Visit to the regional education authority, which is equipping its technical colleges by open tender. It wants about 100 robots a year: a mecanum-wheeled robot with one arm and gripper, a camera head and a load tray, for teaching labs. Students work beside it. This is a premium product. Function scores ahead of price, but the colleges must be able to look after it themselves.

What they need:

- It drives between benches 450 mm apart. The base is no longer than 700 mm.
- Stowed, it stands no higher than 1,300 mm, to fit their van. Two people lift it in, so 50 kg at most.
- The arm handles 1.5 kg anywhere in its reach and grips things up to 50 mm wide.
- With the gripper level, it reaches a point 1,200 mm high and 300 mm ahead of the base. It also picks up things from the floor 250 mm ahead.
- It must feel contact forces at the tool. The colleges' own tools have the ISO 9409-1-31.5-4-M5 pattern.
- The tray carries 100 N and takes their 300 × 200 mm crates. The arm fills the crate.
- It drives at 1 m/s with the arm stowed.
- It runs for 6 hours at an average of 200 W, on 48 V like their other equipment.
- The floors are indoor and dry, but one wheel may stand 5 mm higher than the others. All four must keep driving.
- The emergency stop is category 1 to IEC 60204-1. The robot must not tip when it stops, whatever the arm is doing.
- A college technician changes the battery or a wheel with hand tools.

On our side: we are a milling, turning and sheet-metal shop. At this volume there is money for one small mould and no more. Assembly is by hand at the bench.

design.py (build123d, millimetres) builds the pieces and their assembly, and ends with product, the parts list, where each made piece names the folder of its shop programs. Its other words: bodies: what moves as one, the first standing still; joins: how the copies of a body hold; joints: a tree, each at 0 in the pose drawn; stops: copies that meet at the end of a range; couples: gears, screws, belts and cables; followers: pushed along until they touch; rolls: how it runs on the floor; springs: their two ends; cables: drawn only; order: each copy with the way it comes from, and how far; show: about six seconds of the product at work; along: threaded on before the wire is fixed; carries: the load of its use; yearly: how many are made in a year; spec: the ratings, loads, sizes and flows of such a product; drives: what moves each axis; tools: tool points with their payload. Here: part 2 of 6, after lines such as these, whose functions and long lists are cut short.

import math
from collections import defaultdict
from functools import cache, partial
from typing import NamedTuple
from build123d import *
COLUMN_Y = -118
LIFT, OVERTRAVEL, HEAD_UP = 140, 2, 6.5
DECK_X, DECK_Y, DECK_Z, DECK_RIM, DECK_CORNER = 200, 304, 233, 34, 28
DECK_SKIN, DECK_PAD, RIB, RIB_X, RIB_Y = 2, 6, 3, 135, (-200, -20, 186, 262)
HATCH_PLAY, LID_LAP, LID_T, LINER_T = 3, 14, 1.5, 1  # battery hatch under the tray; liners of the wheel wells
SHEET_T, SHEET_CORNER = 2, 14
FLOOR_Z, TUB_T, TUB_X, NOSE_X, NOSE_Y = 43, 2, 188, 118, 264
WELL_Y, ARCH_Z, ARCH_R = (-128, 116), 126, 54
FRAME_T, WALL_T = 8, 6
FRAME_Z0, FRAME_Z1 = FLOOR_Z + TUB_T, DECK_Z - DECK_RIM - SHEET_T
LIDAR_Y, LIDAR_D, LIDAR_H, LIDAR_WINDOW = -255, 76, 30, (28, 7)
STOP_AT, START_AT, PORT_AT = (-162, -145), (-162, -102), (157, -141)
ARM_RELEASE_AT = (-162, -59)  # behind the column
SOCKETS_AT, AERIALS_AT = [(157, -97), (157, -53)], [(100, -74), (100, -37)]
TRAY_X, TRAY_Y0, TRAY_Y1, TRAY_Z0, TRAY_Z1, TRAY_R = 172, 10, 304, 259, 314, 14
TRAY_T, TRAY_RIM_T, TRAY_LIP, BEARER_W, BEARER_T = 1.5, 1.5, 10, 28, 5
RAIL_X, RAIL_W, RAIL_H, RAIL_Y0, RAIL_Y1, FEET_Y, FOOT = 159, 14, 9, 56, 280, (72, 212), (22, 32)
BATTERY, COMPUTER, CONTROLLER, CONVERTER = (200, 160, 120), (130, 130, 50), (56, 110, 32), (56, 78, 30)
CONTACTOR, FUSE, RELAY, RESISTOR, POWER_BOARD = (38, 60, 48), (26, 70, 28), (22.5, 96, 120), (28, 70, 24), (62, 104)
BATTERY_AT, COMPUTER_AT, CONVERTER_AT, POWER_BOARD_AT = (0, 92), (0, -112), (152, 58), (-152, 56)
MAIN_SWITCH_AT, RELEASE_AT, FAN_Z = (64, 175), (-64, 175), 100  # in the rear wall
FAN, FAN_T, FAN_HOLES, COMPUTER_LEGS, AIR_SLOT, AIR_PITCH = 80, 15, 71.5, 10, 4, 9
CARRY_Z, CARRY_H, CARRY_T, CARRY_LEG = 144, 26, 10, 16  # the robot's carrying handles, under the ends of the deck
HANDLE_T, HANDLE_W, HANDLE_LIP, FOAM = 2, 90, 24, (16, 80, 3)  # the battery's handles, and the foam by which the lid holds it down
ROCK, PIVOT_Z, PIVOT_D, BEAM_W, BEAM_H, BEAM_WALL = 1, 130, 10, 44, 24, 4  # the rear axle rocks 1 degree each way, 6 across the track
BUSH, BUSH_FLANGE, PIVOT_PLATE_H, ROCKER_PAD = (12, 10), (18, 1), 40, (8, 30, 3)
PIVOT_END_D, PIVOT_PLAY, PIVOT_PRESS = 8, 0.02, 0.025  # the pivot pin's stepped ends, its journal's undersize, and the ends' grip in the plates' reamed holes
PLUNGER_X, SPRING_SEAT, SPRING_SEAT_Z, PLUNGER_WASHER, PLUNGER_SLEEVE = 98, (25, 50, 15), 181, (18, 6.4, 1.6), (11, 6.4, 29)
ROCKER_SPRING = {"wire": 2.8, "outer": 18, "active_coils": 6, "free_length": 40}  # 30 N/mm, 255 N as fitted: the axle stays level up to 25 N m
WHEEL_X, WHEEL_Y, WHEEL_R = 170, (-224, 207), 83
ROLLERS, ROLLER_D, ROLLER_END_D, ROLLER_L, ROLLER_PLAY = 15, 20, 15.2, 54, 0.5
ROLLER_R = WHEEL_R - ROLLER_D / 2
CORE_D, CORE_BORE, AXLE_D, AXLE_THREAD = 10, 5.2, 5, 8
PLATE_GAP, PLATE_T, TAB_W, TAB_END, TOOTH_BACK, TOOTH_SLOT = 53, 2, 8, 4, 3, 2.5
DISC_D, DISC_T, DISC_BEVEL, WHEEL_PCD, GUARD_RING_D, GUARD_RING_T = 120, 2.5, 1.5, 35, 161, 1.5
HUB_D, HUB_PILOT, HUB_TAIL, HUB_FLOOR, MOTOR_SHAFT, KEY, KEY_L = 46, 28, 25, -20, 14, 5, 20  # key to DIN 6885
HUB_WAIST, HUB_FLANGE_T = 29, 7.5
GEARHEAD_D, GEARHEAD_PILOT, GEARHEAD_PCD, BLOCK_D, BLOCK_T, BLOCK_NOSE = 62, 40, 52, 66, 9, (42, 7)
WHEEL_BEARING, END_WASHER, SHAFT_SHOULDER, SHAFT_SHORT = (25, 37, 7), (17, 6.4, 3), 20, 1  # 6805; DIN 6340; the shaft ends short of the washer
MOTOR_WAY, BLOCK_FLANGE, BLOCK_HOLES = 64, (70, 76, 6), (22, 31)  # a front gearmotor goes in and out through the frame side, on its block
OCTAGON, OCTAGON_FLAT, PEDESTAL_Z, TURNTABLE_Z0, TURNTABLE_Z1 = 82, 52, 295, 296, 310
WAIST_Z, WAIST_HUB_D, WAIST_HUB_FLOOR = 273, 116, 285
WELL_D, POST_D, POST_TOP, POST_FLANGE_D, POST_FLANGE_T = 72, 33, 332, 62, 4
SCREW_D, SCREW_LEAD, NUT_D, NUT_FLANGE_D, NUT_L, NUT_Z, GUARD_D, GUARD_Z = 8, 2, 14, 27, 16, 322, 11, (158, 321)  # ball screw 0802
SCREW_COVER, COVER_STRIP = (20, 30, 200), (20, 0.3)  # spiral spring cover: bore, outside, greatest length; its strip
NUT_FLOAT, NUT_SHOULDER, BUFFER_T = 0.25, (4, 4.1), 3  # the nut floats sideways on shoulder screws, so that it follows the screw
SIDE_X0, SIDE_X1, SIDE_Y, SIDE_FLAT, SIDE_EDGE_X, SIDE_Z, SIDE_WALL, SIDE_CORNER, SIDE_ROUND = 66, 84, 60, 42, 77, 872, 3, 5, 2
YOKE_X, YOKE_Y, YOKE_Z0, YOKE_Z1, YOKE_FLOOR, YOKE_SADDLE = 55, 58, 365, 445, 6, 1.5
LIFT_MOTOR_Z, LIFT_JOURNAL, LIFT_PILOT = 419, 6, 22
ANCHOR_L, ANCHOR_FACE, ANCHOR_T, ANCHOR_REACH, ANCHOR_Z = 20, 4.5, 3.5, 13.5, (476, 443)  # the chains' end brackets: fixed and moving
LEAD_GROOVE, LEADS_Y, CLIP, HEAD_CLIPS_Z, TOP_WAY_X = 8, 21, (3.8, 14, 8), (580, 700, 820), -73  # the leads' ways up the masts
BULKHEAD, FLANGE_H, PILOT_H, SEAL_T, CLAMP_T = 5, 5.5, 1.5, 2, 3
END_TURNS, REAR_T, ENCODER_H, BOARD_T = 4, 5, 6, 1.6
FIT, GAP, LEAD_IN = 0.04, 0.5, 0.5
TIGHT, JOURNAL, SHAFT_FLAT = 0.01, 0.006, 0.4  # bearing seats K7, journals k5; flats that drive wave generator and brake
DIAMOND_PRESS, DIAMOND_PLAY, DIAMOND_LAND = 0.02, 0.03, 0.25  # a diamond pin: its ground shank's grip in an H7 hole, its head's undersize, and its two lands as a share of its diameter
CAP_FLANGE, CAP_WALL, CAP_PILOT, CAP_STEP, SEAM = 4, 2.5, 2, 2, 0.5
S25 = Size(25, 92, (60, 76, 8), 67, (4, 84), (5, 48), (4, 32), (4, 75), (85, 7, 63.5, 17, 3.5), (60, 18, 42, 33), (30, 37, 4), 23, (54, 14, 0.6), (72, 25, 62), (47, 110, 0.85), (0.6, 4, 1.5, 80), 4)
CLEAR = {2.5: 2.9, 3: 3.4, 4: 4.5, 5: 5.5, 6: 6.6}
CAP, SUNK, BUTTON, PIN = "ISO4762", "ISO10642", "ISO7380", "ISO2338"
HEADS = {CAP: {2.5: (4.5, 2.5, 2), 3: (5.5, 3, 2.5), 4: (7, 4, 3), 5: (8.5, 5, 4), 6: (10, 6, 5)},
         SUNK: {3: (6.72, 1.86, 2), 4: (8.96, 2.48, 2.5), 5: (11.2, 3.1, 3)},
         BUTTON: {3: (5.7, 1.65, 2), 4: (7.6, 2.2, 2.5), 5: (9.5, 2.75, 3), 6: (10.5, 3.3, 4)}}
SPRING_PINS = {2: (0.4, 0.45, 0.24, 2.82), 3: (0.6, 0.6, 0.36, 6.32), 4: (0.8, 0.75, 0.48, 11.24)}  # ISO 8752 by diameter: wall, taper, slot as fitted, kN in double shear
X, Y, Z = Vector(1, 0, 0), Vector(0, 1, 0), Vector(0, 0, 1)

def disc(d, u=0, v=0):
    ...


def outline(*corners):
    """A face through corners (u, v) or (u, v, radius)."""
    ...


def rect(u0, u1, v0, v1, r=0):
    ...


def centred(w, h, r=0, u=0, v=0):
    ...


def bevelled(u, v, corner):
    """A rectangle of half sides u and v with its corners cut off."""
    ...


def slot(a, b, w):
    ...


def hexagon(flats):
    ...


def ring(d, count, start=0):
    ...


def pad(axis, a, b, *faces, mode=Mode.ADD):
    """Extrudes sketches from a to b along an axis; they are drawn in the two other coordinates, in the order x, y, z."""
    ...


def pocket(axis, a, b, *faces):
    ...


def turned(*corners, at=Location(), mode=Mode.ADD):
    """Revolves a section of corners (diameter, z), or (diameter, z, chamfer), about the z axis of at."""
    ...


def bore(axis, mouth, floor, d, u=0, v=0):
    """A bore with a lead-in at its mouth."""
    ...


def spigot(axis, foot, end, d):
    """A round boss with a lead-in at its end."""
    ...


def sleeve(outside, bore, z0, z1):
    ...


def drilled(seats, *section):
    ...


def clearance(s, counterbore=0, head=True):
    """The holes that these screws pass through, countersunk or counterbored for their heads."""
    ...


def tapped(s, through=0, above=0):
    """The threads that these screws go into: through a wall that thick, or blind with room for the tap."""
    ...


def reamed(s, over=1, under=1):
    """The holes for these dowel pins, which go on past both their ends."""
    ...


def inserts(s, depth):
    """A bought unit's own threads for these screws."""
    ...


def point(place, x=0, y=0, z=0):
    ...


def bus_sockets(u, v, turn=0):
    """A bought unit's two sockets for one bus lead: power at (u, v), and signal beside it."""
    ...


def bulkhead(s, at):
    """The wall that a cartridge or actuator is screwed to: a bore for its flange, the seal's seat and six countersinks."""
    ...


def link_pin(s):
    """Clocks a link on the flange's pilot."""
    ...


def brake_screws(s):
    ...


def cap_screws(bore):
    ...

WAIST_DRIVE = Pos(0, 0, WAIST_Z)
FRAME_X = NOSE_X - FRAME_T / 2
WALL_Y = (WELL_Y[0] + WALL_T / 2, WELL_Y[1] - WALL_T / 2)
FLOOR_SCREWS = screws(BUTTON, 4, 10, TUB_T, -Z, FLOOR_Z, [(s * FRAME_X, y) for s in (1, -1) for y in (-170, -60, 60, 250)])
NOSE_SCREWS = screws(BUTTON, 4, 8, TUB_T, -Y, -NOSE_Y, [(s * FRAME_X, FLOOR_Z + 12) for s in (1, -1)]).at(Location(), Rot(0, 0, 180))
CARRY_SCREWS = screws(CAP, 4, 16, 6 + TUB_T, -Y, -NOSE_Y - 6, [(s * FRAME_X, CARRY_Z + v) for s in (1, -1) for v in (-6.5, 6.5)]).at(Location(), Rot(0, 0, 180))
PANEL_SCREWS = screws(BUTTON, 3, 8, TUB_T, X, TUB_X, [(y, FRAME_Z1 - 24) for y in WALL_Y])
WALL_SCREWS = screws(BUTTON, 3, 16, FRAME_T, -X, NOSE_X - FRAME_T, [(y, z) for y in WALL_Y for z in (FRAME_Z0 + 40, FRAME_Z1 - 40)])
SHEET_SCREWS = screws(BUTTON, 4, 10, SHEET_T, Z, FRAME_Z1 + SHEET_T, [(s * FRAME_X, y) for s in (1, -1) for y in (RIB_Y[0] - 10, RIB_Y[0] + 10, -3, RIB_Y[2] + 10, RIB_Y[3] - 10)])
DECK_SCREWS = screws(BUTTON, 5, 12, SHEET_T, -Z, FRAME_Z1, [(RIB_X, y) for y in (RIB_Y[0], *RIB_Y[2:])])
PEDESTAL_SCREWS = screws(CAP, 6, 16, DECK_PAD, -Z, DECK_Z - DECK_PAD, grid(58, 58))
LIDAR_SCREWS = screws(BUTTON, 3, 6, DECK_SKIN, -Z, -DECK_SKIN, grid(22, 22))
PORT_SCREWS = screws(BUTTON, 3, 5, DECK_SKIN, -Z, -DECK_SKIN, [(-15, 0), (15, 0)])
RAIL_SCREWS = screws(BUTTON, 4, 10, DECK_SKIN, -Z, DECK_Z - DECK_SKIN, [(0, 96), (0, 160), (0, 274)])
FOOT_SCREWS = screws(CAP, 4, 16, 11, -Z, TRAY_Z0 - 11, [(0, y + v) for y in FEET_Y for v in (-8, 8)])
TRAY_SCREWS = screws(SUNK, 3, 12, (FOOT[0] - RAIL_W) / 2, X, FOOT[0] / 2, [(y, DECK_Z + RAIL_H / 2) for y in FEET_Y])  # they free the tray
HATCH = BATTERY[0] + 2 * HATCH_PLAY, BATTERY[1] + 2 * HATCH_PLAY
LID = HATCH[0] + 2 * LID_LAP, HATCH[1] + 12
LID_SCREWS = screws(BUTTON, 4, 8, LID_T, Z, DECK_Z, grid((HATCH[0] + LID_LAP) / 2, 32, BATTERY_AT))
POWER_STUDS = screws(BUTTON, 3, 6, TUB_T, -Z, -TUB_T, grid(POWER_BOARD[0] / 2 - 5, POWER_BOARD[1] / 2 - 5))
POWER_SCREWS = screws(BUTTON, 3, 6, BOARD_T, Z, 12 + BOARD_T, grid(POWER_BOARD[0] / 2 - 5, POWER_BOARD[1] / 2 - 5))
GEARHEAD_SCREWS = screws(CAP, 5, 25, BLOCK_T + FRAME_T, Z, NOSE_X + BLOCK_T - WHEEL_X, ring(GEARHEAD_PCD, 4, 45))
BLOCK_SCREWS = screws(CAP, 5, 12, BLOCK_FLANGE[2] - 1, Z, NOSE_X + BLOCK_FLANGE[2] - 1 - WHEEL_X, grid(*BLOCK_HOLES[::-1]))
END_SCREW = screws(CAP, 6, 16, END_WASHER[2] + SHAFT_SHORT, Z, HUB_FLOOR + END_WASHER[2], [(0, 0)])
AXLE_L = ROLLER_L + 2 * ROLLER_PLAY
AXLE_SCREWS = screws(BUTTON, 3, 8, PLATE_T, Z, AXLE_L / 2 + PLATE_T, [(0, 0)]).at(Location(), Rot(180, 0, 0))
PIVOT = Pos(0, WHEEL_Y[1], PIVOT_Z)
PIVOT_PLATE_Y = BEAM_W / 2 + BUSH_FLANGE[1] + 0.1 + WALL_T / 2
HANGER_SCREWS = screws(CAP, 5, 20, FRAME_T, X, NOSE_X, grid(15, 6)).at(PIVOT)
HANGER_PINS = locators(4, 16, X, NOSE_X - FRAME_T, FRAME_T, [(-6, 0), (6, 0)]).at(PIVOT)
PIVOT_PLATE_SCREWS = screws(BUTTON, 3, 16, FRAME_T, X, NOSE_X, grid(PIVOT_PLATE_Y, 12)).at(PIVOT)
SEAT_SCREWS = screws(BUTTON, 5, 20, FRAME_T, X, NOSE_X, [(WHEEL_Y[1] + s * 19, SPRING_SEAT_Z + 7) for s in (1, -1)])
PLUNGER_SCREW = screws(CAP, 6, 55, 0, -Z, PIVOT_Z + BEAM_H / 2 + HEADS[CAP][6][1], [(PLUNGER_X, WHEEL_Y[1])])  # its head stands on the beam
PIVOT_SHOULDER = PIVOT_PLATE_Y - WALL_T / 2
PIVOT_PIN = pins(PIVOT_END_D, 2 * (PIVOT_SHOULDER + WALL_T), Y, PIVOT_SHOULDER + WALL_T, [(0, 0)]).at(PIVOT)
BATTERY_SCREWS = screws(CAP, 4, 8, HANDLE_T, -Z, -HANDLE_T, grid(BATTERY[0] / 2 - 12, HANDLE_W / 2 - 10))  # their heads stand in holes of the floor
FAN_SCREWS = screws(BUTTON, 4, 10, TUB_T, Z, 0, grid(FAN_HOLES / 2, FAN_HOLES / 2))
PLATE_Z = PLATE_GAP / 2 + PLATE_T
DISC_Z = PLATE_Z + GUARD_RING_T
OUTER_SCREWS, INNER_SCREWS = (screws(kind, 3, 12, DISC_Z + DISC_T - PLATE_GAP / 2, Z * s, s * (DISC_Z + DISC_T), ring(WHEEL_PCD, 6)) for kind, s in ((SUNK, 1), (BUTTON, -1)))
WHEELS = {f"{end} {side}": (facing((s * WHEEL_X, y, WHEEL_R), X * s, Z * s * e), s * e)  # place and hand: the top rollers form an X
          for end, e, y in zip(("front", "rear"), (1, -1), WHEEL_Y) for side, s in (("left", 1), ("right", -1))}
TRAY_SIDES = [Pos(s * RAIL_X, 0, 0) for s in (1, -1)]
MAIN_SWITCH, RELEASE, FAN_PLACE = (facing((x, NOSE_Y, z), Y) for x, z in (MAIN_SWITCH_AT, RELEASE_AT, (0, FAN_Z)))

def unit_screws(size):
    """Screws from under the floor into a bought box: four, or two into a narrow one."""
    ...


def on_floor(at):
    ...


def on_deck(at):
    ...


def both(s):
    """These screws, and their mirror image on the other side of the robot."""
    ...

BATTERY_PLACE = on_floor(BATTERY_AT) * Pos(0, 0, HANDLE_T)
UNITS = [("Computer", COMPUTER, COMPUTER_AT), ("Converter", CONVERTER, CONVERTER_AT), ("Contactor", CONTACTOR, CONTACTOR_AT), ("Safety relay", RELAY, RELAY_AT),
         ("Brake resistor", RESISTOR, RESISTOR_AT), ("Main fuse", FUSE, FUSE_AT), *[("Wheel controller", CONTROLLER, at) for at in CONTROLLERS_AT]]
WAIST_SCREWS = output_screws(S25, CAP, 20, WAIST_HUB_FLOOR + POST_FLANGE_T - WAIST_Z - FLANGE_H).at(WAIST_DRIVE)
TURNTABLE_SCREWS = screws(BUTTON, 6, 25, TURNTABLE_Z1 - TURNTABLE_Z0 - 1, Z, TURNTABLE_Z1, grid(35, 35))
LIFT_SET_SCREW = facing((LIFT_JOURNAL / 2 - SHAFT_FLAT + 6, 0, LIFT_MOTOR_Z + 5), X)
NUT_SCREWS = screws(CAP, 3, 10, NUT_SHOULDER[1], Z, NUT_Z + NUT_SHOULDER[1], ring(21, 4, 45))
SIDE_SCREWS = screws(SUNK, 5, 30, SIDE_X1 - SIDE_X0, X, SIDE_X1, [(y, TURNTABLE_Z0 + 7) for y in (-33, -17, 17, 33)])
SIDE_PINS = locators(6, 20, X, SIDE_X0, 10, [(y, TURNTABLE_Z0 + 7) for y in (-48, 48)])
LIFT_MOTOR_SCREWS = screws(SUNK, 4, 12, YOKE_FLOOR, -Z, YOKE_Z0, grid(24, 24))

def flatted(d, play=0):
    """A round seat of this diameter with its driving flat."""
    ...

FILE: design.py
@cache
def make_stator(s):
    outside, stack, rotor, _ = s.motor
    top, low = s.stack_z, s.stack_z - stack
    with BuildPart() as p:
        turned((outside - FIT, top), (outside - FIT, low), (outside - 4, low), (outside - 4, low - END_TURNS, 1), (rotor + 2, low - END_TURNS, 1), (rotor + 2, low), (rotor + 1, low),
               (rotor + 1, top), (rotor + 2, top), (rotor + 2, top + END_TURNS, 1), (outside - 4, top + END_TURNS, 1), (outside - 4, top))
    return p.part


@cache
def make_rotor(s):
    with BuildPart() as p:
        sleeve(s.motor[2], s.motor[3], s.stack_z - s.motor[1], s.stack_z)
    return p.part


@cache
def make_brake(s):
    top, outside, bore, room = s.rear_z - REAR_T, s.brake[0], s.rotor_bearing[0] + 4, s.brake[0] - 10
    with BuildPart() as p:
        turned((bore, top), (outside, top), (outside, s.brake_z), (bore, s.brake_z), (bore, s.brake_z + 1), (room, s.brake_z + 1), (room, s.brake_z + 3), (bore, s.brake_z + 3))
        clearance(brake_screws(s), s.brake[1] - brake_screws(s).grip)
        pocket(Z, s.brake_z, top, slot((0, 3.5 - s.motor[0] / 2), (0, -outside), 4.4))
    return p.part


@cache
def make_brake_disc(s):
    """Its hub stops on the rear bearing's inner ring."""
    d, low, top = s.rotor_bearing[0], s.brake_z - GAP, s.rear_z - REAR_T
    with BuildPart() as p:
        pad(Z, low, top, disc(d + 1.6))
        pad(Z, low, s.brake_z + 6, disc(d + 3))
        pad(Z, s.brake_z + 1.2, s.brake_z + 2.8, disc(min(s.brake[0] - 11, s.motor[0] - 13)))
        pocket(Z, low, top, flatted(d, FIT))
        pocket(Z, s.brake_z + 6, top, disc(d + FIT))
    return p.part


@cache
def make_encoder_ring(s, output):
    d = s.rotor_bearing[0]
    with BuildPart() as p:
        sleeve(*((d + 2, s.tube, s.brake_z - 4, s.brake_z - 2.5) if output else (d + 9, d + FIT, s.brake_z - 2, s.brake_z - GAP)))
    return p.part


@cache
def make_encoder_reader(s):
    """Its shelf reaches in to the cable tube, under the output ring; its step lies under the motor ring."""
    d, z, inner = s.rotor_bearing[0] / 2, s.board_z, s.tube / 2 + GAP
    outer = max(d, s.board[1] / 2) + 9
    with BuildPart() as p:
        pad(X, -4, 4, outline((inner, z), (outer, z), (outer, z + 3.5), (d + 2, z + 3.5), (d + 2, z + 1.5), (inner, z + 1.5)))
    return p.part


@cache
def make_standoff(d, height, stud):
    with BuildPart() as p:
        pad(Z, 0, height, hexagon(HEADS[CAP][d][0]))
        pocket(Z, height - 2 * d if stud else 0, height, disc(d))
        if stud:
            pad(Z, -stud, 0, disc(d))
    return p.part


@cache
def make_idler_cap(outside, bore, length):
    """Closes a drum, on a pilot and with four screws, and carries the journal of its idler bearing."""
    journal, end = 20 + JOURNAL, -CAP_FLANGE - CAP_PILOT
    with BuildPart() as p:
        turned((14, -CAP_WALL, 0.5), (bore - 4, -CAP_WALL), (bore - 4, end), (bore - FIT, end, 0.4), (bore - FIT, -CAP_FLANGE), (outside, -CAP_FLANGE, SEAM), (outside, 0),
               (22, 0), (22, GAP), (journal, GAP), (journal, GAP + length, 0.4), (14, GAP + length))
        clearance(cap_screws(bore), CAP_FLANGE)
    return p.part


# Standard parts

@cache
def make_screw(kind, d, length):
    top, high, key = HEADS[kind][d]
    head = {CAP: [(d, 0), (top, 0), (top, high, 0.3), (0, high)], SUNK: [(d, -high), (top, 0), (0, 0)],
            BUTTON: [(d, 0), (top, 0), (top, 0.2 * high), (0.8 * top, 0.7 * high), (0.45 * top, high), (0, high)]}[kind]
    with BuildPart() as p:
        turned((0, -length), (d, -length, 0.3), *head)
        pocket(Z, head[-1][1] - 0.65 * high, head[-1][1], hexagon(key))
    return p.part


@cache
def make_set_screw():
    with BuildPart() as p:
        turned((0, -6), (5, -6, 0.7), (5, 0), (0, 0))
        pocket(Z, -2, 0, hexagon(2.5))
    return p.part


@cache
def make_ball_bearing(size, outer):
    bore, outside, width = size
    third = (outside - bore) / 3
    with BuildPart() as p:
        sleeve(*((outside, bore + third + 0.2) if outer else (bore + third, bore)), 0, width)
    return p.part


@cache
def make_grommet(d, length):
    with BuildPart() as p:
        sleeve(d + 0.2, d - 1.2, 0, length)
    return p.part


@cache
def make_dowel(d, length):
    with BuildPart() as p:
        turned((0, 0), (d, 0, 0.3), (d, length, 0.3), (0, length))
    return p.part


@cache
def make_diamond_pin(d, length, head, tight):
    """Its head is relieved along x, toward the round dowel or the pilot, so that the distance of the two holes may scatter."""
    shank, top = d + tight, d - DIAMOND_PLAY
    land, flank, waist = DIAMOND_LAND * d / 2, top / 2 * math.cos(math.asin(DIAMOND_LAND)), d / 3
    with BuildPart() as p:
        turned((0, 0), (shank, 0, 0.3), (shank, length - head), (top, length - head), (top, length, 0.3), (0, length))
        pocket(Z, length - head, length, *[outline((s * waist, 0), (s * land, flank), (s * d, flank), (s * d, -flank), (s * land, -flank)) for s in (1, -1)])
    return p.part


@cache
def make_spring_pin(d, length):
    wall, taper, gap, _ = SPRING_PINS[d]
    with BuildPart() as p:
        turned((d - 2 * wall, -length), (d - wall, -length), (d, taper - length), (d, -taper), (d - wall, 0), (d - 2 * wall, 0))
        pocket(Z, -length, 0, rect(-gap / 2, gap / 2, -d, 0))
    return p.part


@cache
def make_ring(outside, bore, height):
    with BuildPart() as p:
        sleeve(outside, bore, 0, height)
    return p.part


@cache
def make_block(w, l, h):
    """A rubber or foam pad, or a plug."""
    with BuildPart() as p:
        pad(Z, 0, h, centred(w, l, 1))
    return p.part


@cache
def make_cable_clip():
    """Stuck on by its two feet, it bridges the leads."""
    h, w, l = CLIP
    with BuildPart() as p:
        pad(Z, -l / 2, l / 2, rect(0, h + 0.5, -w / 2, w / 2))
        pocket(Z, -l, l, rect(-1, h, -LEAD_GROOVE / 2, LEAD_GROOVE / 2, 1), *[rect(1, 2 * h, *sorted((s * (LEAD_GROOVE / 2 + 0.8), s * w))) for s in (1, -1)])
    return p.part


@cache
def make_lock_nut():
    with BuildPart() as p:
        pad(Z, 0, 5.2, hexagon(10))
        pad(Z, 5.2, 7, disc(9))
        pocket(Z, 0, 7, disc(6))
    return p.part


@cache
def make_panel_nut(d):
    with BuildPart() as p:
        pad(Z, -3, 0, hexagon(d + 4))
        pocket(Z, -3, 0, disc(d))
    return p.part


# Wheels

TAB_APEX = (ROLLER_L / 2 + ROLLER_PLAY) * math.sqrt(2) - PLATE_GAP / 2
TAB_HOLE = PLATE_GAP / math.sqrt(2) - ROLLER_L / 2 - ROLLER_PLAY
TAB_SETBACK = PLATE_T * math.tan(math.pi / 8)
LIGHTENING = 32, 82  # holes behind the discs and their circle


def wheel_teeth(hand):
    """The corners of a wheel plate's flat part: each tooth ends where its tab's bend begins."""
    step, bend, low = 2 * math.pi / ROLLERS, TAB_APEX - TAB_SETBACK, ROLLER_R - TAB_W / 2
    root = (low - TOOTH_SLOT + TOOTH_BACK * math.sin(step)) / math.cos(step)
    tooth = [(root, TOOTH_BACK), (low + TAB_W + 3, TOOTH_BACK), (low + TAB_W, bend), (low, bend), (low - TOOTH_SLOT, bend)]
    return [[(u * math.cos(k * step) - v * math.sin(k * step), hand * (u * math.sin(k * step) + v * math.cos(k * step))) for u, v in tooth] for k in range(ROLLERS)]


def roller_places(hand):
    return [Rot(0, 0, 360 * k / ROLLERS) * Pos(ROLLER_R, 0, 0) * Rot(-45 * hand, 0, 0) for k in range(ROLLERS)]


@cache
def make_wheel_plate(hand):
    q, t, bend, end = math.sqrt(0.5), PLATE_T, TAB_APEX - TAB_SETBACK, TAB_HOLE + TAB_END
    section = [(bend, 0), (TAB_APEX, 0, t), (TAB_APEX + end * q, -end * q), (TAB_APEX + (end + t) * q, (t - end) * q), (TAB_APEX + TAB_SETBACK, t, 2 * t), (bend, t)]
    with BuildPart() as tab:
        pad(X, ROLLER_R - TAB_W / 2, ROLLER_R + TAB_W / 2, outline(*[(hand * c[0], *c[1:]) for c in section]))
        fillet(tab.edges().filter_by(Axis((0, 0, 0), (0, hand, 1))).filter_by(lambda e: e.center().Z < -0.5 * end), TAB_END - 0.5)
        drilled([Pos(0, 0, -PLATE_GAP / 2) * roller_places(hand)[0]], (0, 0), (3.2, 0), (3.2, ROLLER_L), (0, ROLLER_L))
    with BuildPart() as p:
        pad(Z, 0, t, outline(*[corner for tooth in wheel_teeth(hand) for corner in tooth]))
        with PolarLocations(0, ROLLERS):
            add(tab.part)
        pocket(Z, 0, t, disc(HUB_PILOT + 0.2), *[disc(CLEAR[3], *at) for at in ring(WHEEL_PCD, 6)], *[disc(LIGHTENING[0], *at) for at in ring(LIGHTENING[1], 6, 30)])
    return p.part


@cache
def make_roller():
    half = ROLLER_L / 2
    with BuildPart() as p:
        with BuildSketch(Plane.XZ):
            with BuildLine():
                Polyline((ROLLER_END_D / 2, half - GAP), (CORE_D / 2, half - GAP), (CORE_D / 2, GAP - half), (ROLLER_END_D / 2, GAP - half))
                ThreePointArc((ROLLER_END_D / 2, GAP - half), (ROLLER_D / 2, 0), (ROLLER_END_D / 2, half - GAP))
            make_face()
        revolve(axis=Axis.Z)
    return p.part


@cache
def make_roller_core():
    with BuildPart() as p:
        sleeve(CORE_D, CORE_BORE, -ROLLER_L / 2, ROLLER_L / 2)
    return p.part


@cache
def make_roller_axle():
    """It spaces the two tabs, so that their screws leave the roller its end play."""
    with BuildPart() as p:
        pad(Z, -AXLE_L / 2, AXLE_L / 2, disc(AXLE_D))
        inserts(AXLE_SCREWS, AXLE_THREAD)
    return p.part


BLOCK_Z = NOSE_X + BLOCK_T - WHEEL_X
NOSE_Z, TAIL_Z = BLOCK_Z + BLOCK_NOSE[1], BLOCK_Z - BLOCK_T - 4  # the block's two ends, and those of its bearings
GEARHEAD_Z = NOSE_X - FRAME_T - WHEEL_X
KEYWAY, KEY_Z = MOTOR_SHAFT / 2 + 2.3, -34


@cache
def make_wheel_hub():
    half, waist = PLATE_GAP / 2, PLATE_GAP / 2 - HUB_FLANGE_T
    with BuildPart() as p:
        turned((MOTOR_SHAFT + 10, DISC_Z - 0.2), (HUB_PILOT, DISC_Z - 0.2, 0.5), (HUB_PILOT, half), (HUB_D, half), (HUB_D, waist), (HUB_WAIST, waist), (HUB_WAIST, -waist),
               (HUB_D, -waist), (HUB_D, -half), (HUB_PILOT, -half), (HUB_PILOT, NOSE_Z), (HUB_TAIL + JOURNAL, NOSE_Z),
               (HUB_TAIL + JOURNAL, TAIL_Z, 0.5), (MOTOR_SHAFT, TAIL_Z, 0.5), (MOTOR_SHAFT, HUB_FLOOR), (MOTOR_SHAFT + 10, HUB_FLOOR))
        pocket(Z, TAIL_Z, HUB_FLOOR, rect(0, KEYWAY, -KEY / 2, KEY / 2))
        tapped(OUTER_SCREWS, HUB_FLANGE_T)
        tapped(INNER_SCREWS, HUB_FLANGE_T)
    return p.part


@cache
def make_guard_ring():
    with BuildPart() as p:
        sleeve(GUARD_RING_D, HUB_PILOT + 0.2, PLATE_Z, DISC_Z)
        pocket(Z, PLATE_Z, DISC_Z, *[disc(9, *at) for at in ring(GUARD_RING_D - 1, ROLLERS, 12)], *[disc(CLEAR[3], *at) for at in ring(WHEEL_PCD, 6)])
        pocket(Z, PLATE_Z, DISC_Z, *[disc(LIGHTENING[0], *at) for at in ring(LIGHTENING[1], 6, 30)])
    return p.part


@cache
def make_outer_disc():
    with BuildPart() as p:
        turned((0, DISC_Z), (DISC_D, DISC_Z), (DISC_D, DISC_Z + DISC_T, DISC_BEVEL), (0, DISC_Z + DISC_T))
        clearance(OUTER_SCREWS)
    return p.part


@cache
def make_inner_disc():
    with BuildPart() as p:
        turned((HUB_PILOT + 0.2, -DISC_Z), (DISC_D, -DISC_Z), (DISC_D, -DISC_Z - DISC_T, DISC_BEVEL), (HUB_PILOT + 0.2, -DISC_Z - DISC_T))
        clearance(INNER_SCREWS)
        pocket(Z, -DISC_Z - DISC_T, -DISC_Z, *[disc(5.2, *at) for at in ring(100, 6, 30)])
    return p.part


@cache
def make_bearing_block():
    """Two bearings take the wheel's overhang. They float in its bore, so that the gearhead's shaft alone locates the wheel along its axis."""
    z, seat = BLOCK_Z - BLOCK_T, WHEEL_BEARING[1] + TIGHT
    with BuildPart() as p:
        turned((seat, NOSE_Z, 0.5), (BLOCK_NOSE[0], NOSE_Z, 0.5), (BLOCK_NOSE[0], BLOCK_Z), (BLOCK_D, BLOCK_Z, 0.5), (BLOCK_D, z), (GEARHEAD_PILOT - FIT, z), (GEARHEAD_PILOT - FIT, TAIL_Z, 0.4), (seat, TAIL_Z))
        clearance(GEARHEAD_SCREWS)
    return p.part


@cache
def make_front_block():
    """A bearing block that carries its gearmotor: both come out of the frame side together, once the wheel and four screws are off."""
    z, (w, h, t) = BLOCK_Z - BLOCK_T, BLOCK_FLANGE
    with BuildPart() as p:
        pad(Z, z, z + t, centred(h, w, 6))
        spigot(Z, z, GEARHEAD_Z, MOTOR_WAY - FIT)
        spigot(Z, z, BLOCK_Z, MOTOR_WAY)
        spigot(Z, z, NOSE_Z, BLOCK_NOSE[0])
        bore(Z, NOSE_Z, GEARHEAD_Z, WHEEL_BEARING[1] + TIGHT)
        bore(Z, GEARHEAD_Z, TAIL_Z - GAP, GEARHEAD_PILOT)
        clearance(GEARHEAD_SCREWS)
        clearance(BLOCK_SCREWS, 1)
    return p.part


@cache
def make_bearing_spacer():  # between the inner rings
    with BuildPart() as p:
        sleeve(HUB_PILOT, HUB_TAIL + 0.1, TAIL_Z + WHEEL_BEARING[2], NOSE_Z - WHEEL_BEARING[2])
    return p.part


@cache
def make_gearmotor():
    z, room = GEARHEAD_Z, SHAFT_SHOULDER + 0.2
    with BuildPart() as p:
        turned((room, z + 3), (GEARHEAD_PILOT - FIT, z + 3, 0.5), (GEARHEAD_PILOT - FIT, z), (GEARHEAD_D, z), (GEARHEAD_D, z - 52), (58, z - 52), (58, z - 90), (50, z - 90),
               (50, z - 108, 2), (0, z - 108), (0, z - 20), (room, z - 20))
        inserts(GEARHEAD_SCREWS, 10)
    return p.part


@cache
def make_gearmotor_shaft():
    back, end = GEARHEAD_Z - 19.8, HUB_FLOOR - SHAFT_SHORT
    with BuildPart() as p:
        turned((0, back), (SHAFT_SHOULDER, back), (SHAFT_SHOULDER, TAIL_Z), (MOTOR_SHAFT - 0.02, TAIL_Z), (MOTOR_SHAFT - 0.02, end, 0.6), (0, end))
        inserts(END_SCREW, 16)
        pocket(X, MOTOR_SHAFT / 2 - 3, MOTOR_SHAFT, centred(KEY, KEY_L, KEY / 2, 0, KEY_Z))
    return p.part


@cache
def make_key():
    with BuildPart() as p:
        pad(X, MOTOR_SHAFT / 2 - 3, MOTOR_SHAFT / 2 - 3 + KEY, centred(KEY, KEY_L, KEY / 2, 0, KEY_Z))
    return p.part

# Rear axle: a beam on a pivot keeps all four wheels on an uneven floor. Two preloaded plungers hold it level, so that the robot stands on four wheels
# when the arm reaches aside. Each plunger's nut takes its spring's force, and is set on a flat floor until the head just touches the beam.

HANGER_TOP = PIVOT_Z + BEAM_H / 2
ROCKER_STOP = PIVOT_Z + BEAM_H / 2 * math.cos(math.radians(ROCK)) + NOSE_X * math.sin(math.radians(ROCK))


@cache
def make_axle_beam():
    x, y, z, boss = NOSE_X - FRAME_T, BEAM_W / 2, BEAM_H / 2, BUSH[0]
    with BuildPart() as p:
        pad(Z, -z, z, centred(2 * x, BEAM_W))
        pocket(Z, 2 - z, z, *[rect(*sorted((s * boss, s * (x - 18))), BEAM_WALL - y, y - BEAM_WALL, 9) for s in (1, -1)])
        pocket(Y, -y, y, disc(BUSH[0]))
        tapped(both(HANGER_SCREWS).at(PIVOT.inverse()))
        reamed(both(HANGER_PINS).at(PIVOT.inverse()))
    return p.part


@cache
def make_hanger():
    y, w = WHEEL_Y[1], BEAM_W / 2
    with BuildPart() as p:
        pad(X, NOSE_X - FRAME_T, NOSE_X, disc(BLOCK_D, y, WHEEL_R), rect(y - w, y + w, WHEEL_R, HANGER_TOP, 2))
        pocket(X, NOSE_X - FRAME_T, NOSE_X, disc(GEARHEAD_PILOT, y, WHEEL_R))
        clearance(GEARHEAD_SCREWS.at(WHEELS["rear left"][0]), head=False)
        clearance(HANGER_SCREWS)
        reamed(HANGER_PINS)
    return p.part


@cache
def make_pivot_plate():
    x, y = NOSE_X - FRAME_T, PIVOT_PLATE_Y
    with BuildPart() as p:
        pad(Y, y - WALL_T / 2, y + WALL_T / 2, centred(2 * x, PIVOT_PLATE_H))
        pocket(Y, y - WALL_T, y + WALL_T, disc(PIVOT_END_D), *[slot((s * 32, 0), (s * (x - 28), 0), 20) for s in (1, -1)])
        tapped(both(PIVOT_PLATE_SCREWS).at(PIVOT.inverse()))
    return p.part


@cache
def make_pivot_pin():
    """Its shoulders stand between the pivot plates: they keep the pin in, and set the beam's end play."""
    journal, end, shoulder, tip = PIVOT_D - PIVOT_PLAY, PIVOT_END_D + PIVOT_PRESS, PIVOT_SHOULDER, PIVOT_PIN.length / 2
    with BuildPart() as p:
        turned((0, tip), (end, tip, LEAD_IN), (end, shoulder), (journal, shoulder, 0.3), (journal, -shoulder, 0.3), (end, -shoulder), (end, -tip, LEAD_IN), (0, -tip))
    return p.part


@cache
def make_bush():
    with BuildPart() as p:
        turned((PIVOT_D + FIT, BUSH_FLANGE[1]), (BUSH_FLANGE[0], BUSH_FLANGE[1]), (BUSH_FLANGE[0], 0), (BUSH[0] + 0.03, 0), (BUSH[0] + 0.03, -BUSH[1], 0.3), (PIVOT_D + FIT, -BUSH[1]))
    return p.part


SPRING_Z = PLUNGER_SCREW.seats[0].position.Z + PLUNGER_WASHER[2]
SPRING_L = round(SPRING_SEAT_Z - SPRING_Z, 1)


@cache
def make_spring_seat():
    (w, l, h), x, z = SPRING_SEAT, NOSE_X - FRAME_T, SPRING_SEAT_Z
    with BuildPart() as p:
        pad(Z, z, z + h, centred(w, l, 0, x - w / 2, WHEEL_Y[1]))
        pocket(Z, z, z + h, disc(CLEAR[6], PLUNGER_X, WHEEL_Y[1]))
        tapped(SEAT_SCREWS)
    return p.part


@cache
def make_rocker_spring():
    with BuildPart() as p:
        sleeve(ROCKER_SPRING["outer"], ROCKER_SPRING["outer"] - 2 * ROCKER_SPRING["wire"], 0, SPRING_L)
    return p.part


def hanger_room(closed=False):
    """The arch in which a hanger rocks; the liner closes under the hanger, against dirt and fingers."""
    y, r, w, top, knee = WHEEL_Y[1], BLOCK_D / 2 + 2.5, BEAM_W / 2 + 1, ROCKER_STOP + ROCKER_PAD[2], WHEEL_R + 25
    half = [(r, WHEEL_R - r, r) if closed else (r, FLOOR_Z), (r, knee - 9, 12), (w, knee + 4, 4), (w, top, 2)]
    return outline(*[(y + u, *rest) for u, *rest in half], *[(y - u, *rest) for u, *rest in half[::-1]])


# Base

def side_panel():
    """A side of the tub in y and z, from the top of its bend: it reaches over both wheels in an arch."""
    low, top = FLOOR_Z + 2 * TUB_T, ARCH_Z + ARCH_R
    front, rear = WELL_Y
    return [(front, low), (rear, low), (rear, top, ARCH_R), (rear + ARCH_R + 18, top), (rear + ARCH_R + 18, FRAME_Z1), (front - ARCH_R - 18, FRAME_Z1), (front - ARCH_R - 18, top), (front, top, ARCH_R)]


def channel(half, top):
    """The section of a floor with both its edges bent up."""
    t = TUB_T
    return outline((-half, top), (-half, FLOOR_Z, 2 * t), (half, FLOOR_Z, 2 * t), (half, top), (half - t, top), (half - t, FRAME_Z0, t), (t - half, FRAME_Z0, t), (t - half, top))


@cache
def make_tub():
    with BuildPart() as p:
        pad(X, -NOSE_X, NOSE_X, channel(NOSE_Y, FRAME_Z1))
        pad(Y, *WELL_Y, channel(TUB_X, FLOOR_Z + 2 * TUB_T))
        for s in (1, -1):
            pad(X, s * TUB_X, s * (TUB_X - TUB_T), outline(*side_panel()))
        for s in (FLOOR_SCREWS, NOSE_SCREWS, CARRY_SCREWS, both(PANEL_SCREWS), POWER_STUDS.at(on_floor(POWER_BOARD_AT)), FAN_SCREWS.at(FAN_PLACE), *[unit_screws(size).at(on_floor(at)) for _, size, at in UNITS]):
            clearance(s)
        pocket(Z, FLOOR_Z, FRAME_Z0, *[disc(8, *point(seat)[:2]) for seat in BATTERY_SCREWS.at(BATTERY_PLACE).seats])
        pocket(Z, FLOOR_Z, FRAME_Z0, *[centred(AIR_SLOT, 80, AIR_SLOT / 2, k * AIR_PITCH, COMPUTER_AT[1]) for k in range(-4, 5)])  # air comes in under the computer
        grille = [centred(AIR_SLOT, 2 * math.isqrt((FAN // 2 - 2) ** 2 - x * x), AIR_SLOT / 2, x, FAN_Z) for x in range(-35, 36, 7)]
        pocket(Y, NOSE_Y - TUB_T, NOSE_Y, *grille, disc(22.3, *MAIN_SWITCH_AT), disc(16.2, *RELEASE_AT))
    return p.part


@cache
def make_frame_side():
    y, x0, x1, low, high = NOSE_Y - TUB_T, NOSE_X - FRAME_T, NOSE_X, FRAME_Z0 + 13, FRAME_Z1 - 15
    with BuildPart() as p:
        pad(X, x0, x1, outline((-y, FRAME_Z1), (-y, FRAME_Z0, 4), (y, FRAME_Z0, 4), (y, FRAME_Z1)))
        pocket(X, x0, x1, disc(MOTOR_WAY, WHEEL_Y[0], WHEEL_R), hanger_room(), rect(-116, -8, low, high, 12), rect(2, 104, low, high, 12),
               rect(-y + 10, -134, WHEEL_R + 40, high, 12), rect(-184, -134, low, WHEEL_R + 30, 12), rect(122, 160, low, high, 12))
        tapped(BLOCK_SCREWS.at(WHEELS["front left"][0]), FRAME_T)
        tapped(CARRY_SCREWS._replace(seats=[seat for seat in CARRY_SCREWS.seats if seat.position.X > 0]), 11)  # at the front, through to the window
        clearance(WALL_SCREWS)
        clearance(PIVOT_PLATE_SCREWS)
        clearance(SEAT_SCREWS)
        for s in (FLOOR_SCREWS, NOSE_SCREWS, SHEET_SCREWS):
            tapped(s._replace(seats=[seat for seat in s.seats if seat.position.X > 0]))
    return p.part


@cache
def make_carrying_handle():
    """Sits on the ends of both frame plates and reaches no further than the deck."""
    x, front, wall = FRAME_X + CARRY_LEG / 2, -DECK_Y, -NOSE_Y
    inside, back = x - CARRY_LEG, front + CARRY_T
    with BuildPart() as p:
        pad(Z, CARRY_Z - CARRY_H / 2, CARRY_Z + CARRY_H / 2, outline((-x, wall), (-x, front, 5), (x, front, 5), (x, wall), (inside, wall), (inside, back, 8), (-inside, back, 8), (-inside, wall)))
        fillet(p.edges().filter_by(Axis.X).filter_by(lambda e: e.center().Y < back + 1), 3)
        clearance(CARRY_SCREWS, DECK_Y - NOSE_Y)
    return p.part


WALL_MIDDLE = Pos(0, WALL_Y[0], (FRAME_Z0 + FRAME_Z1) / 2)


@cache
def make_cross_wall():
    x = TUB_X - TUB_T
    with BuildPart() as p:
        pad(Y, WELL_Y[0], WELL_Y[0] + WALL_T, outline((NOSE_X, FRAME_Z1), (NOSE_X, FRAME_Z0), (x, FRAME_Z0, 4), (x, FRAME_Z1, 4)))
        pocket(Y, WELL_Y[0] + 1.5, WELL_Y[0] + WALL_T, rect(NOSE_X + 11.5, x - 9.5, FRAME_Z0 + 5, FRAME_Z1 - 5, 9))
        tapped(WALL_SCREWS)
        tapped(PANEL_SCREWS.at(Location(), WALL_MIDDLE * Rot(180, 0, 0) * WALL_MIDDLE.inverse()))
    return p.part


@cache
def make_well_liner(end):
    """Shuts the frame's windows against the wheel's dirt."""
    y0, y1 = (-NOSE_Y, WELL_Y[0] - GAP) if end == 0 else (WELL_Y[1] + GAP, NOSE_Y)
    with BuildPart() as p:
        pad(X, 0, LINER_T, rect(y0, y1, FRAME_Z0, FRAME_Z1 - GAP, 4))
        if end:
            pocket(X, 0, LINER_T, hanger_room(closed=True), centred(2 * PIVOT_PLATE_Y + 8, PIVOT_PLATE_H - 4, 4, WHEEL_Y[1], PIVOT_Z))
            pocket(X, 0, LINER_T, *[disc(11, *point(seat)[1:]) for seat in SEAT_SCREWS.seats])
        else:
            pocket(X, 0, LINER_T, rect(y0 - 10, WHEEL_Y[0] + BLOCK_FLANGE[0] / 2 + GAP, FLOOR_Z - 10, WHEEL_R + BLOCK_FLANGE[1] / 2 + GAP, 6))
    return p.part


@cache
def make_top_sheet():
    with BuildPart() as p:
        pad(Z, FRAME_Z1, FRAME_Z1 + SHEET_T, outline((-DECK_X, -DECK_Y, SHEET_CORNER), (DECK_X, -DECK_Y, SHEET_CORNER), (DECK_X, DECK_Y - DECK_CORNER), (DECK_X - DECK_CORNER, DECK_Y),
                                                     (DECK_CORNER - DECK_X, DECK_Y), (-DECK_X, DECK_Y - DECK_CORNER)))
        pocket(Z, FRAME_Z1, FRAME_Z1 + SHEET_T, rect(-102, 102, -254, -30, 12), rect(-105, 105, -6, 250, 12), rect(132, 180, -118, 100, 8), rect(-180, -132, -118, 100, 8))
        clearance(SHEET_SCREWS)
        clearance(both(DECK_SCREWS))
    return p.part


@cache
def make_deck():
    z0, skin, r, wall = DECK_Z - DECK_RIM, DECK_Z - DECK_SKIN, 11, 2.5
    xs = [(wall - DECK_X, -RIB_X - RIB / 2), (RIB / 2 - RIB_X, RIB_X - RIB / 2), (RIB_X + RIB / 2, DECK_X - wall)]
    ys = list(zip([wall - DECK_Y, *[y + RIB / 2 for y in RIB_Y]], [*[y - RIB / 2 for y in RIB_Y], DECK_Y - wall]))
    radius = lambda x, y: 48 if abs(x) > DECK_X - 10 and abs(y) > DECK_Y - 10 else r
    bays = {(i, k): outline(*[(x, y, radius(x, y)) for x, y in ((x0, y0), (x1, y0), (x1, y1), (x0, y1))]) for i, (x0, x1) in enumerate(xs) for k, (y0, y1) in enumerate(ys)}
    with BuildPart() as p:
        pad(Z, z0, DECK_Z, bevelled(DECK_X, DECK_Y, DECK_CORNER))
        chamfer(p.edges().group_by(Axis.Z)[-1], 1.2)
        pocket(Z, z0, DECK_Z - DECK_PAD, bays.pop((1, 1)), bays.pop((1, 2)))  # bays and ribs
        pocket(Z, z0, skin, *[face for key, face in bays.items() if key[0] == 1 or key[1] < len(ys) - 1], *[rect(*sorted((s * (RIB_X + RIB / 2), s * (DECK_X - 18))), ys[-1][0], DECK_Y - 15, r) for s in (1, -1)])
        pocket(Z, z0, z0 + 18, *[rect(x0 + 12, x1 - 12, y - 14, y + 14, r) for x0, x1 in xs[::2] for y in RIB_Y[:3]], *[centred(200, 28, r, 0, y) for y in RIB_Y[2:]])  # cable ways
        pocket(Z, DECK_Z - LID_T, DECK_Z, centred(*LID, 11, *BATTERY_AT))
        pocket(Z, z0, DECK_Z, centred(*HATCH, 6, *BATTERY_AT))
        tapped(LID_SCREWS, DECK_PAD - LID_T)
        pocket(Z, z0, DECK_Z, disc(S25.case + 4, 0, COLUMN_Y), disc(14, 0, LIDAR_Y), disc(22.3, *STOP_AT), disc(16.2, *START_AT), disc(16.2, *ARM_RELEASE_AT), centred(20, 11, 3.5, *PORT_AT),
               *[disc(22.3, *at) for at in SOCKETS_AT], *[disc(6.5, *at) for at in AERIALS_AT])
        pocket(Z, DECK_Z - DECK_PAD, skin, *[disc(22, *at) for at in AERIALS_AT])
        tapped(both(DECK_SCREWS))
        for s in (PEDESTAL_SCREWS.at(Pos(0, COLUMN_Y)), LIDAR_SCREWS.at(on_deck((0, LIDAR_Y))), PORT_SCREWS.at(on_deck(PORT_AT)), RAIL_SCREWS.at(*TRAY_SIDES)):
            clearance(s)
    return p.part


@cache
def make_hatch_lid():
    with BuildPart() as p:
        pad(Z, DECK_Z - LID_T, DECK_Z, centred(LID[0] - 2 * GAP, LID[1] - 2 * GAP, 11 - GAP, *BATTERY_AT))
        clearance(LID_SCREWS)
    return p.part


@cache
def make_unit(size):
    """A bought box of the electrics, with its threads underneath and a terminal strip on top."""
    w, l, h = size
    with BuildPart() as p:
        pad(Z, 0, h - 8, centred(w, l, 3))
        pad(Z, h - 8, h, centred(min(w - 8, 60), 14, 1, 0, 10 - l / 2))
        if size in (COMPUTER, CONTROLLER, CONVERTER):
            pad(Z, h - 8, h, *[rect(x - 1, x + 1, 22 - l / 2, l / 2 - 4) for x in range(6 - w // 2, w // 2 - 3, 7)])
        if size == BATTERY:
            chamfer(p.edges().group_by(Axis.Z)[0], HANDLE_T)
        inserts(BATTERY_SCREWS if size == BATTERY else unit_screws(size), 8)
    return p.part


HANDLE_TOP = DECK_Z - LID_T - FOAM[2] + 1 - FRAME_Z0 - HANDLE_T  # the lid squeezes the foam by 1


@cache
def make_battery_handle():
    """Screwed under the pack, it ends in a grip just below the lid."""
    t, x, lip, top = HANDLE_T, BATTERY[0] / 2, BATTERY[0] / 2 - HANDLE_LIP, HANDLE_TOP
    with BuildPart() as p:
        pad(Y, -HANDLE_W / 2, HANDLE_W / 2, outline((lip, -t), (x + t, -t, 2 * t), (x + t, top, 2 * t), (lip, top), (lip, top - t), (x, top - t, t), (x, 0, t), (lip, 0)))
        pocket(X, x, x + t, rect(15 - HANDLE_W / 2, HANDLE_W / 2 - 15, 20, top - 20, 10))
        clearance(BATTERY_SCREWS)
    return p.part


@cache
def make_fan():
    """Its blades are left out, simplified."""
    z = -TUB_T
    with BuildPart() as p:
        pad(Z, z - FAN_T, z, centred(FAN, FAN, 4))
        pocket(Z, z - FAN_T, z, disc(FAN - 3))
        pad(Z, z - FAN_T, z - 1, disc(30))
        pad(Z, z - FAN_T, z - FAN_T + 2, centred(FAN, 3), centred(3, FAN))
        inserts(FAN_SCREWS, FAN_T)
    return p.part


@cache
def make_power_board():
    with BuildPart() as p:
        pad(Z, 0, BOARD_T, centred(*POWER_BOARD))
        pocket(Z, 0, BOARD_T, *[disc(3.2, *point(seat)[:2]) for seat in POWER_SCREWS.seats])
    return p.part


@cache
def make_lidar():
    with BuildPart() as p:
        turned((0, 0), (LIDAR_D - 2, 0), (LIDAR_D - 2, 8), (LIDAR_D, 8), (LIDAR_D, LIDAR_H, 1), (0, LIDAR_H))
        pocket(Y, -LIDAR_D / 2, 3 - LIDAR_D / 2, centred(*LIDAR_WINDOW, 2, 0, LIDAR_H - LIDAR_WINDOW[1]))
        inserts(LIDAR_SCREWS, 6)
    return p.part


@cache
def make_panel_body(thread, bezel, height, depth, button=0):
    """A bought button, socket or aerial base that is held in the deck by a nut."""
    with BuildPart() as p:
        turned((0, -depth), (thread - 3, -depth), (thread - 3, -10), (thread, -10), (thread, 0), (bezel, 0), (bezel, height, min(1.5, height / 2)), (0, height))
        if button:
            pocket(Z, -3, height, disc(button + 0.2))
    return p.part


@cache
def make_button(d):
    with BuildPart() as p:
        turned((0, -3), (d, -3), (d, 4.5, 1), (0, 4.5))
    return p.part


@cache
def make_aerial():
    with BuildPart() as p:
        turned((0, -10), (6, -10), (6, 0), (8, 0), (8, 1.5), (3.5, 2.5), (3.5, 45, 1), (0, 45))
    return p.part


@cache
def make_port():
    with BuildPart() as p:
        pad(Z, 0, 5, centred(42, 19, 7))
        chamfer(p.edges().group_by(Axis.Z)[-1], 1.2)
        pocket(Z, 4, 5, centred(24, 9, 4))
        pad(Z, -16, 0, centred(19, 10, 3.5))
        inserts(PORT_SCREWS, 3.5)
    return p.part


@cache
def make_tray_rail():
    with BuildPart() as p:
        pad(Z, DECK_Z, DECK_Z + RAIL_H, rect(-RAIL_W / 2, RAIL_W / 2, RAIL_Y0, RAIL_Y1))
        pocket(Y, RAIL_Y0, RAIL_Y1, *[centred(3, 3.6, 0, s * RAIL_W / 2, DECK_Z + RAIL_H / 2) for s in (1, -1)])
        tapped(RAIL_SCREWS, RAIL_H)
        tapped(TRAY_SCREWS, RAIL_W)
    return p.part


@cache
def make_tray_foot():
    with BuildPart() as p:
        pad(Z, DECK_Z + GAP, TRAY_Z0, centred(*FOOT, 2, 0, FEET_Y[0]))
        pocket(Z, DECK_Z, DECK_Z + RAIL_H, centred(RAIL_W + 1, 2 * FOOT[1], 0, -0.5, FEET_Y[0]))  # the outer cheek bears on the rail
        clearance(FOOT_SCREWS, 6)
        clearance(TRAY_SCREWS)
    return p.part


@cache
def make_tray_bearer():
    x = TRAY_X - TRAY_RIM_T - RAIL_X
    with BuildPart() as p:
        pad(Z, TRAY_Z0, TRAY_Z0 + BEARER_T, rect(-x, x, FEET_Y[0] - BEARER_W, FEET_Y[1] + BEARER_W))
        tapped(FOOT_SCREWS, BEARER_T)
    return p.part


@cache
def make_tray_rim():
    y, t = (TRAY_Y1 - TRAY_Y0) / 2, TRAY_RIM_T
    with BuildPart() as p:
        pad(Z, TRAY_Z0, TRAY_Z1 + TRAY_LIP, outline((0, -y), (TRAY_X, -y, TRAY_R), (TRAY_X, y, TRAY_R), (0, y), (0, y - t), (TRAY_X - t, y - t, TRAY_R - t), (TRAY_X - t, t - y, TRAY_R - t), (0, t - y)))
    return p.part


@cache
def make_tray_top():
    with BuildPart() as p:
        pad(Z, TRAY_Z1 - TRAY_T, TRAY_Z1, centred(2 * (TRAY_X - TRAY_RIM_T), TRAY_Y1 - TRAY_Y0 - 2 * TRAY_RIM_T, TRAY_R))  # inside the rim, which stands above it as a lip
    return p.part


# Column: pieces stand about the waist axis, at their heights

def octagon():
    return bevelled(OCTAGON, OCTAGON, OCTAGON - OCTAGON_FLAT)


@cache
def make_pedestal():
    with BuildPart() as p:
        pad(Z, DECK_Z, PEDESTAL_Z, octagon())
        for room in (disc(152), centred(158, 96, 9), centred(96, 158, 9)):
            pocket(Z, DECK_Z, WAIST_Z - 3, room)
        bore(Z, WAIST_Z - 3, WAIST_Z, S25.case)
        pocket(Z, WAIST_Z + BULKHEAD, PEDESTAL_Z, disc(157))
        bulkhead(S25, WAIST_DRIVE)
        tapped(PEDESTAL_SCREWS)
    return p.part


@cache
def make_waist_hub():
    z0, z1 = WAIST_Z + FLANGE_H, TURNTABLE_Z0 + 1
    with BuildPart() as p:
        turned((S25.pilot, z0, 0.3), (S25.flange, z0), (S25.flange, z0 + 1), (WAIST_HUB_D - FIT, z0 + 1, 1), (WAIST_HUB_D - FIT, z1, 0.4), (WELL_D, z1), (WELL_D, WAIST_HUB_FLOOR), (S25.pilot, WAIST_HUB_FLOOR))
        clearance(WAIST_SCREWS)
        reamed(link_pin(S25).at(WAIST_DRIVE), 5)
        tapped(TURNTABLE_SCREWS, z1 - z0)
    return p.part


@cache
def make_turntable():
    with BuildPart() as p:
        pad(Z, TURNTABLE_Z0, TURNTABLE_Z1, octagon())
        chamfer(p.edges().group_by(Axis.Z)[-1], 1.5)
        pocket(Z, TURNTABLE_Z0, TURNTABLE_Z1, disc(WELL_D), rect(SIDE_X0, 90, -90, 90), rect(-90, -SIDE_X0, -90, 90))
        pocket(Z, TURNTABLE_Z0, TURNTABLE_Z0 + 1, disc(WAIST_HUB_D))
        pocket(Z, TURNTABLE_Z0, TURNTABLE_Z0 + 8, centred(2 * OCTAGON, 12))  # cable way
        clearance(TURNTABLE_SCREWS)
        tapped(both(SIDE_SCREWS))
        reamed(both(SIDE_PINS))
    return p.part


COVER_Z = NUT_Z + 4, YOKE_Z0 + YOKE_FLOOR - 2  # from the post's seat to the lift motor's pilot


@cache
def make_nut_post():
    """Its rim stays 31 below the yoke, clear of fingers, and holds the screw cover's wide end."""
    z0, recess, seat, roof = WAIST_HUB_FLOOR, NUT_FLANGE_D + 4 * NUT_FLOAT, SCREW_COVER[1] + 0.2, NUT_Z - 11
    with BuildPart() as p:
        turned((S25.tube, z0), (POST_FLANGE_D, z0), (POST_FLANGE_D, z0 + POST_FLANGE_T), (POST_D, z0 + POST_FLANGE_T), (POST_D, POST_TOP, 0.3), (seat, POST_TOP, 0.3), (seat, COVER_Z[0]),
               (recess, COVER_Z[0]), (recess, NUT_Z), (GUARD_D, NUT_Z), (GUARD_D, roof), (S25.tube, roof))
        pocket(X, -POST_D, POST_D, disc(12, 0, TURNTABLE_Z0 + 4))  # cable way
        clearance(WAIST_SCREWS)
        tapped(NUT_SCREWS)
    return p.part


@cache
def make_screw_cover():
    """A coiled strip that telescopes with the lift and keeps fingers from screw and nut; its coils are drawn as one cone."""
    (bore, outside, _), (width, t), length = SCREW_COVER, COVER_STRIP, COVER_Z[1] - COVER_Z[0]
    with BuildPart() as p:
        turned((outside - 2 * t, 0), (outside, 0), (outside, width), (bore + 2 * t, length - 5), (bore + 2 * t, length), (bore, length), (bore, length - width))
    return p.part


@cache
def make_shoulder_screw():
    d, length = NUT_SHOULDER
    with BuildPart() as p:
        turned((0, -NUT_SCREWS.length), (3, -NUT_SCREWS.length, 0.3), (3, -length), (d, -length), (d, 0), (6, 0), (6, 3, 0.3), (0, 3))
        pocket(Z, 1, 3, hexagon(2))
    return p.part


@cache
def make_screw_guard():
    with BuildPart() as p:
        sleeve(GUARD_D - FIT, GUARD_D - 2, *GUARD_Z)
    return p.part


@cache
def make_ball_nut():
    with BuildPart() as p:
        sleeve(NUT_FLANGE_D, SCREW_D + 0.1, NUT_Z, NUT_Z + 4)
        sleeve(NUT_D - FIT, SCREW_D + 0.1, NUT_Z + 4, NUT_Z + NUT_L)
        pocket(Z, NUT_Z, NUT_Z + 4, *[disc(NUT_SHOULDER[0] + 2 * NUT_FLOAT, *point(seat)[:2]) for seat in NUT_SCREWS.seats])
    return p.part


@cache
def make_ball_screw():
    low, top = NUT_Z - LIFT - 8, YOKE_Z0 + YOKE_FLOOR
    with BuildPart() as p:
        turned((0, low), (SCREW_D, low, 0.8), (SCREW_D, top), (LIFT_JOURNAL - 0.02, top), (LIFT_JOURNAL - 0.02, LIFT_MOTOR_Z + 10, 0.4), (0, LIFT_MOTOR_Z + 10))
        pocket(Z, LIFT_MOTOR_Z, LIFT_MOTOR_Z + 10, rect(LIFT_JOURNAL / 2 - SHAFT_FLAT, SCREW_D, -SCREW_D, SCREW_D))
    return p.part

@cache
def make_lift_motor(rotor):
    z = YOKE_Z0 + YOKE_FLOOR
    with BuildPart() as p:
        if rotor:
            turned((LIFT_JOURNAL, z), (14, z), (14, LIFT_MOTOR_Z + 0.1), (18, LIFT_MOTOR_Z + 0.1), (18, LIFT_MOTOR_Z + 10), (LIFT_JOURNAL, LIFT_MOTOR_Z + 10))
            drilled([LIFT_SET_SCREW], (0, 2), (5, 2), (5, -8), (0, -8))
        else:
            pad(Z, z, LIFT_MOTOR_Z, bevelled(30, 30, 4))
            spigot(Z, z, z - 2, LIFT_PILOT - FIT)
            pocket(Z, z - 2, LIFT_MOTOR_Z, disc(14.2))
            pocket(X, -30, -26, *bus_sockets(-9, LIFT_MOTOR_Z - 14), *bus_sockets(9, LIFT_MOTOR_Z - 14))
            inserts(LIFT_MOTOR_SCREWS, 8)
    return p.part


def anchor_seat(at):
    """The boss under a chain anchor's flange, in y and z."""
    return centred(10, ANCHOR_L + 4, 0, *point(at, y=-ANCHOR_REACH)[1:])
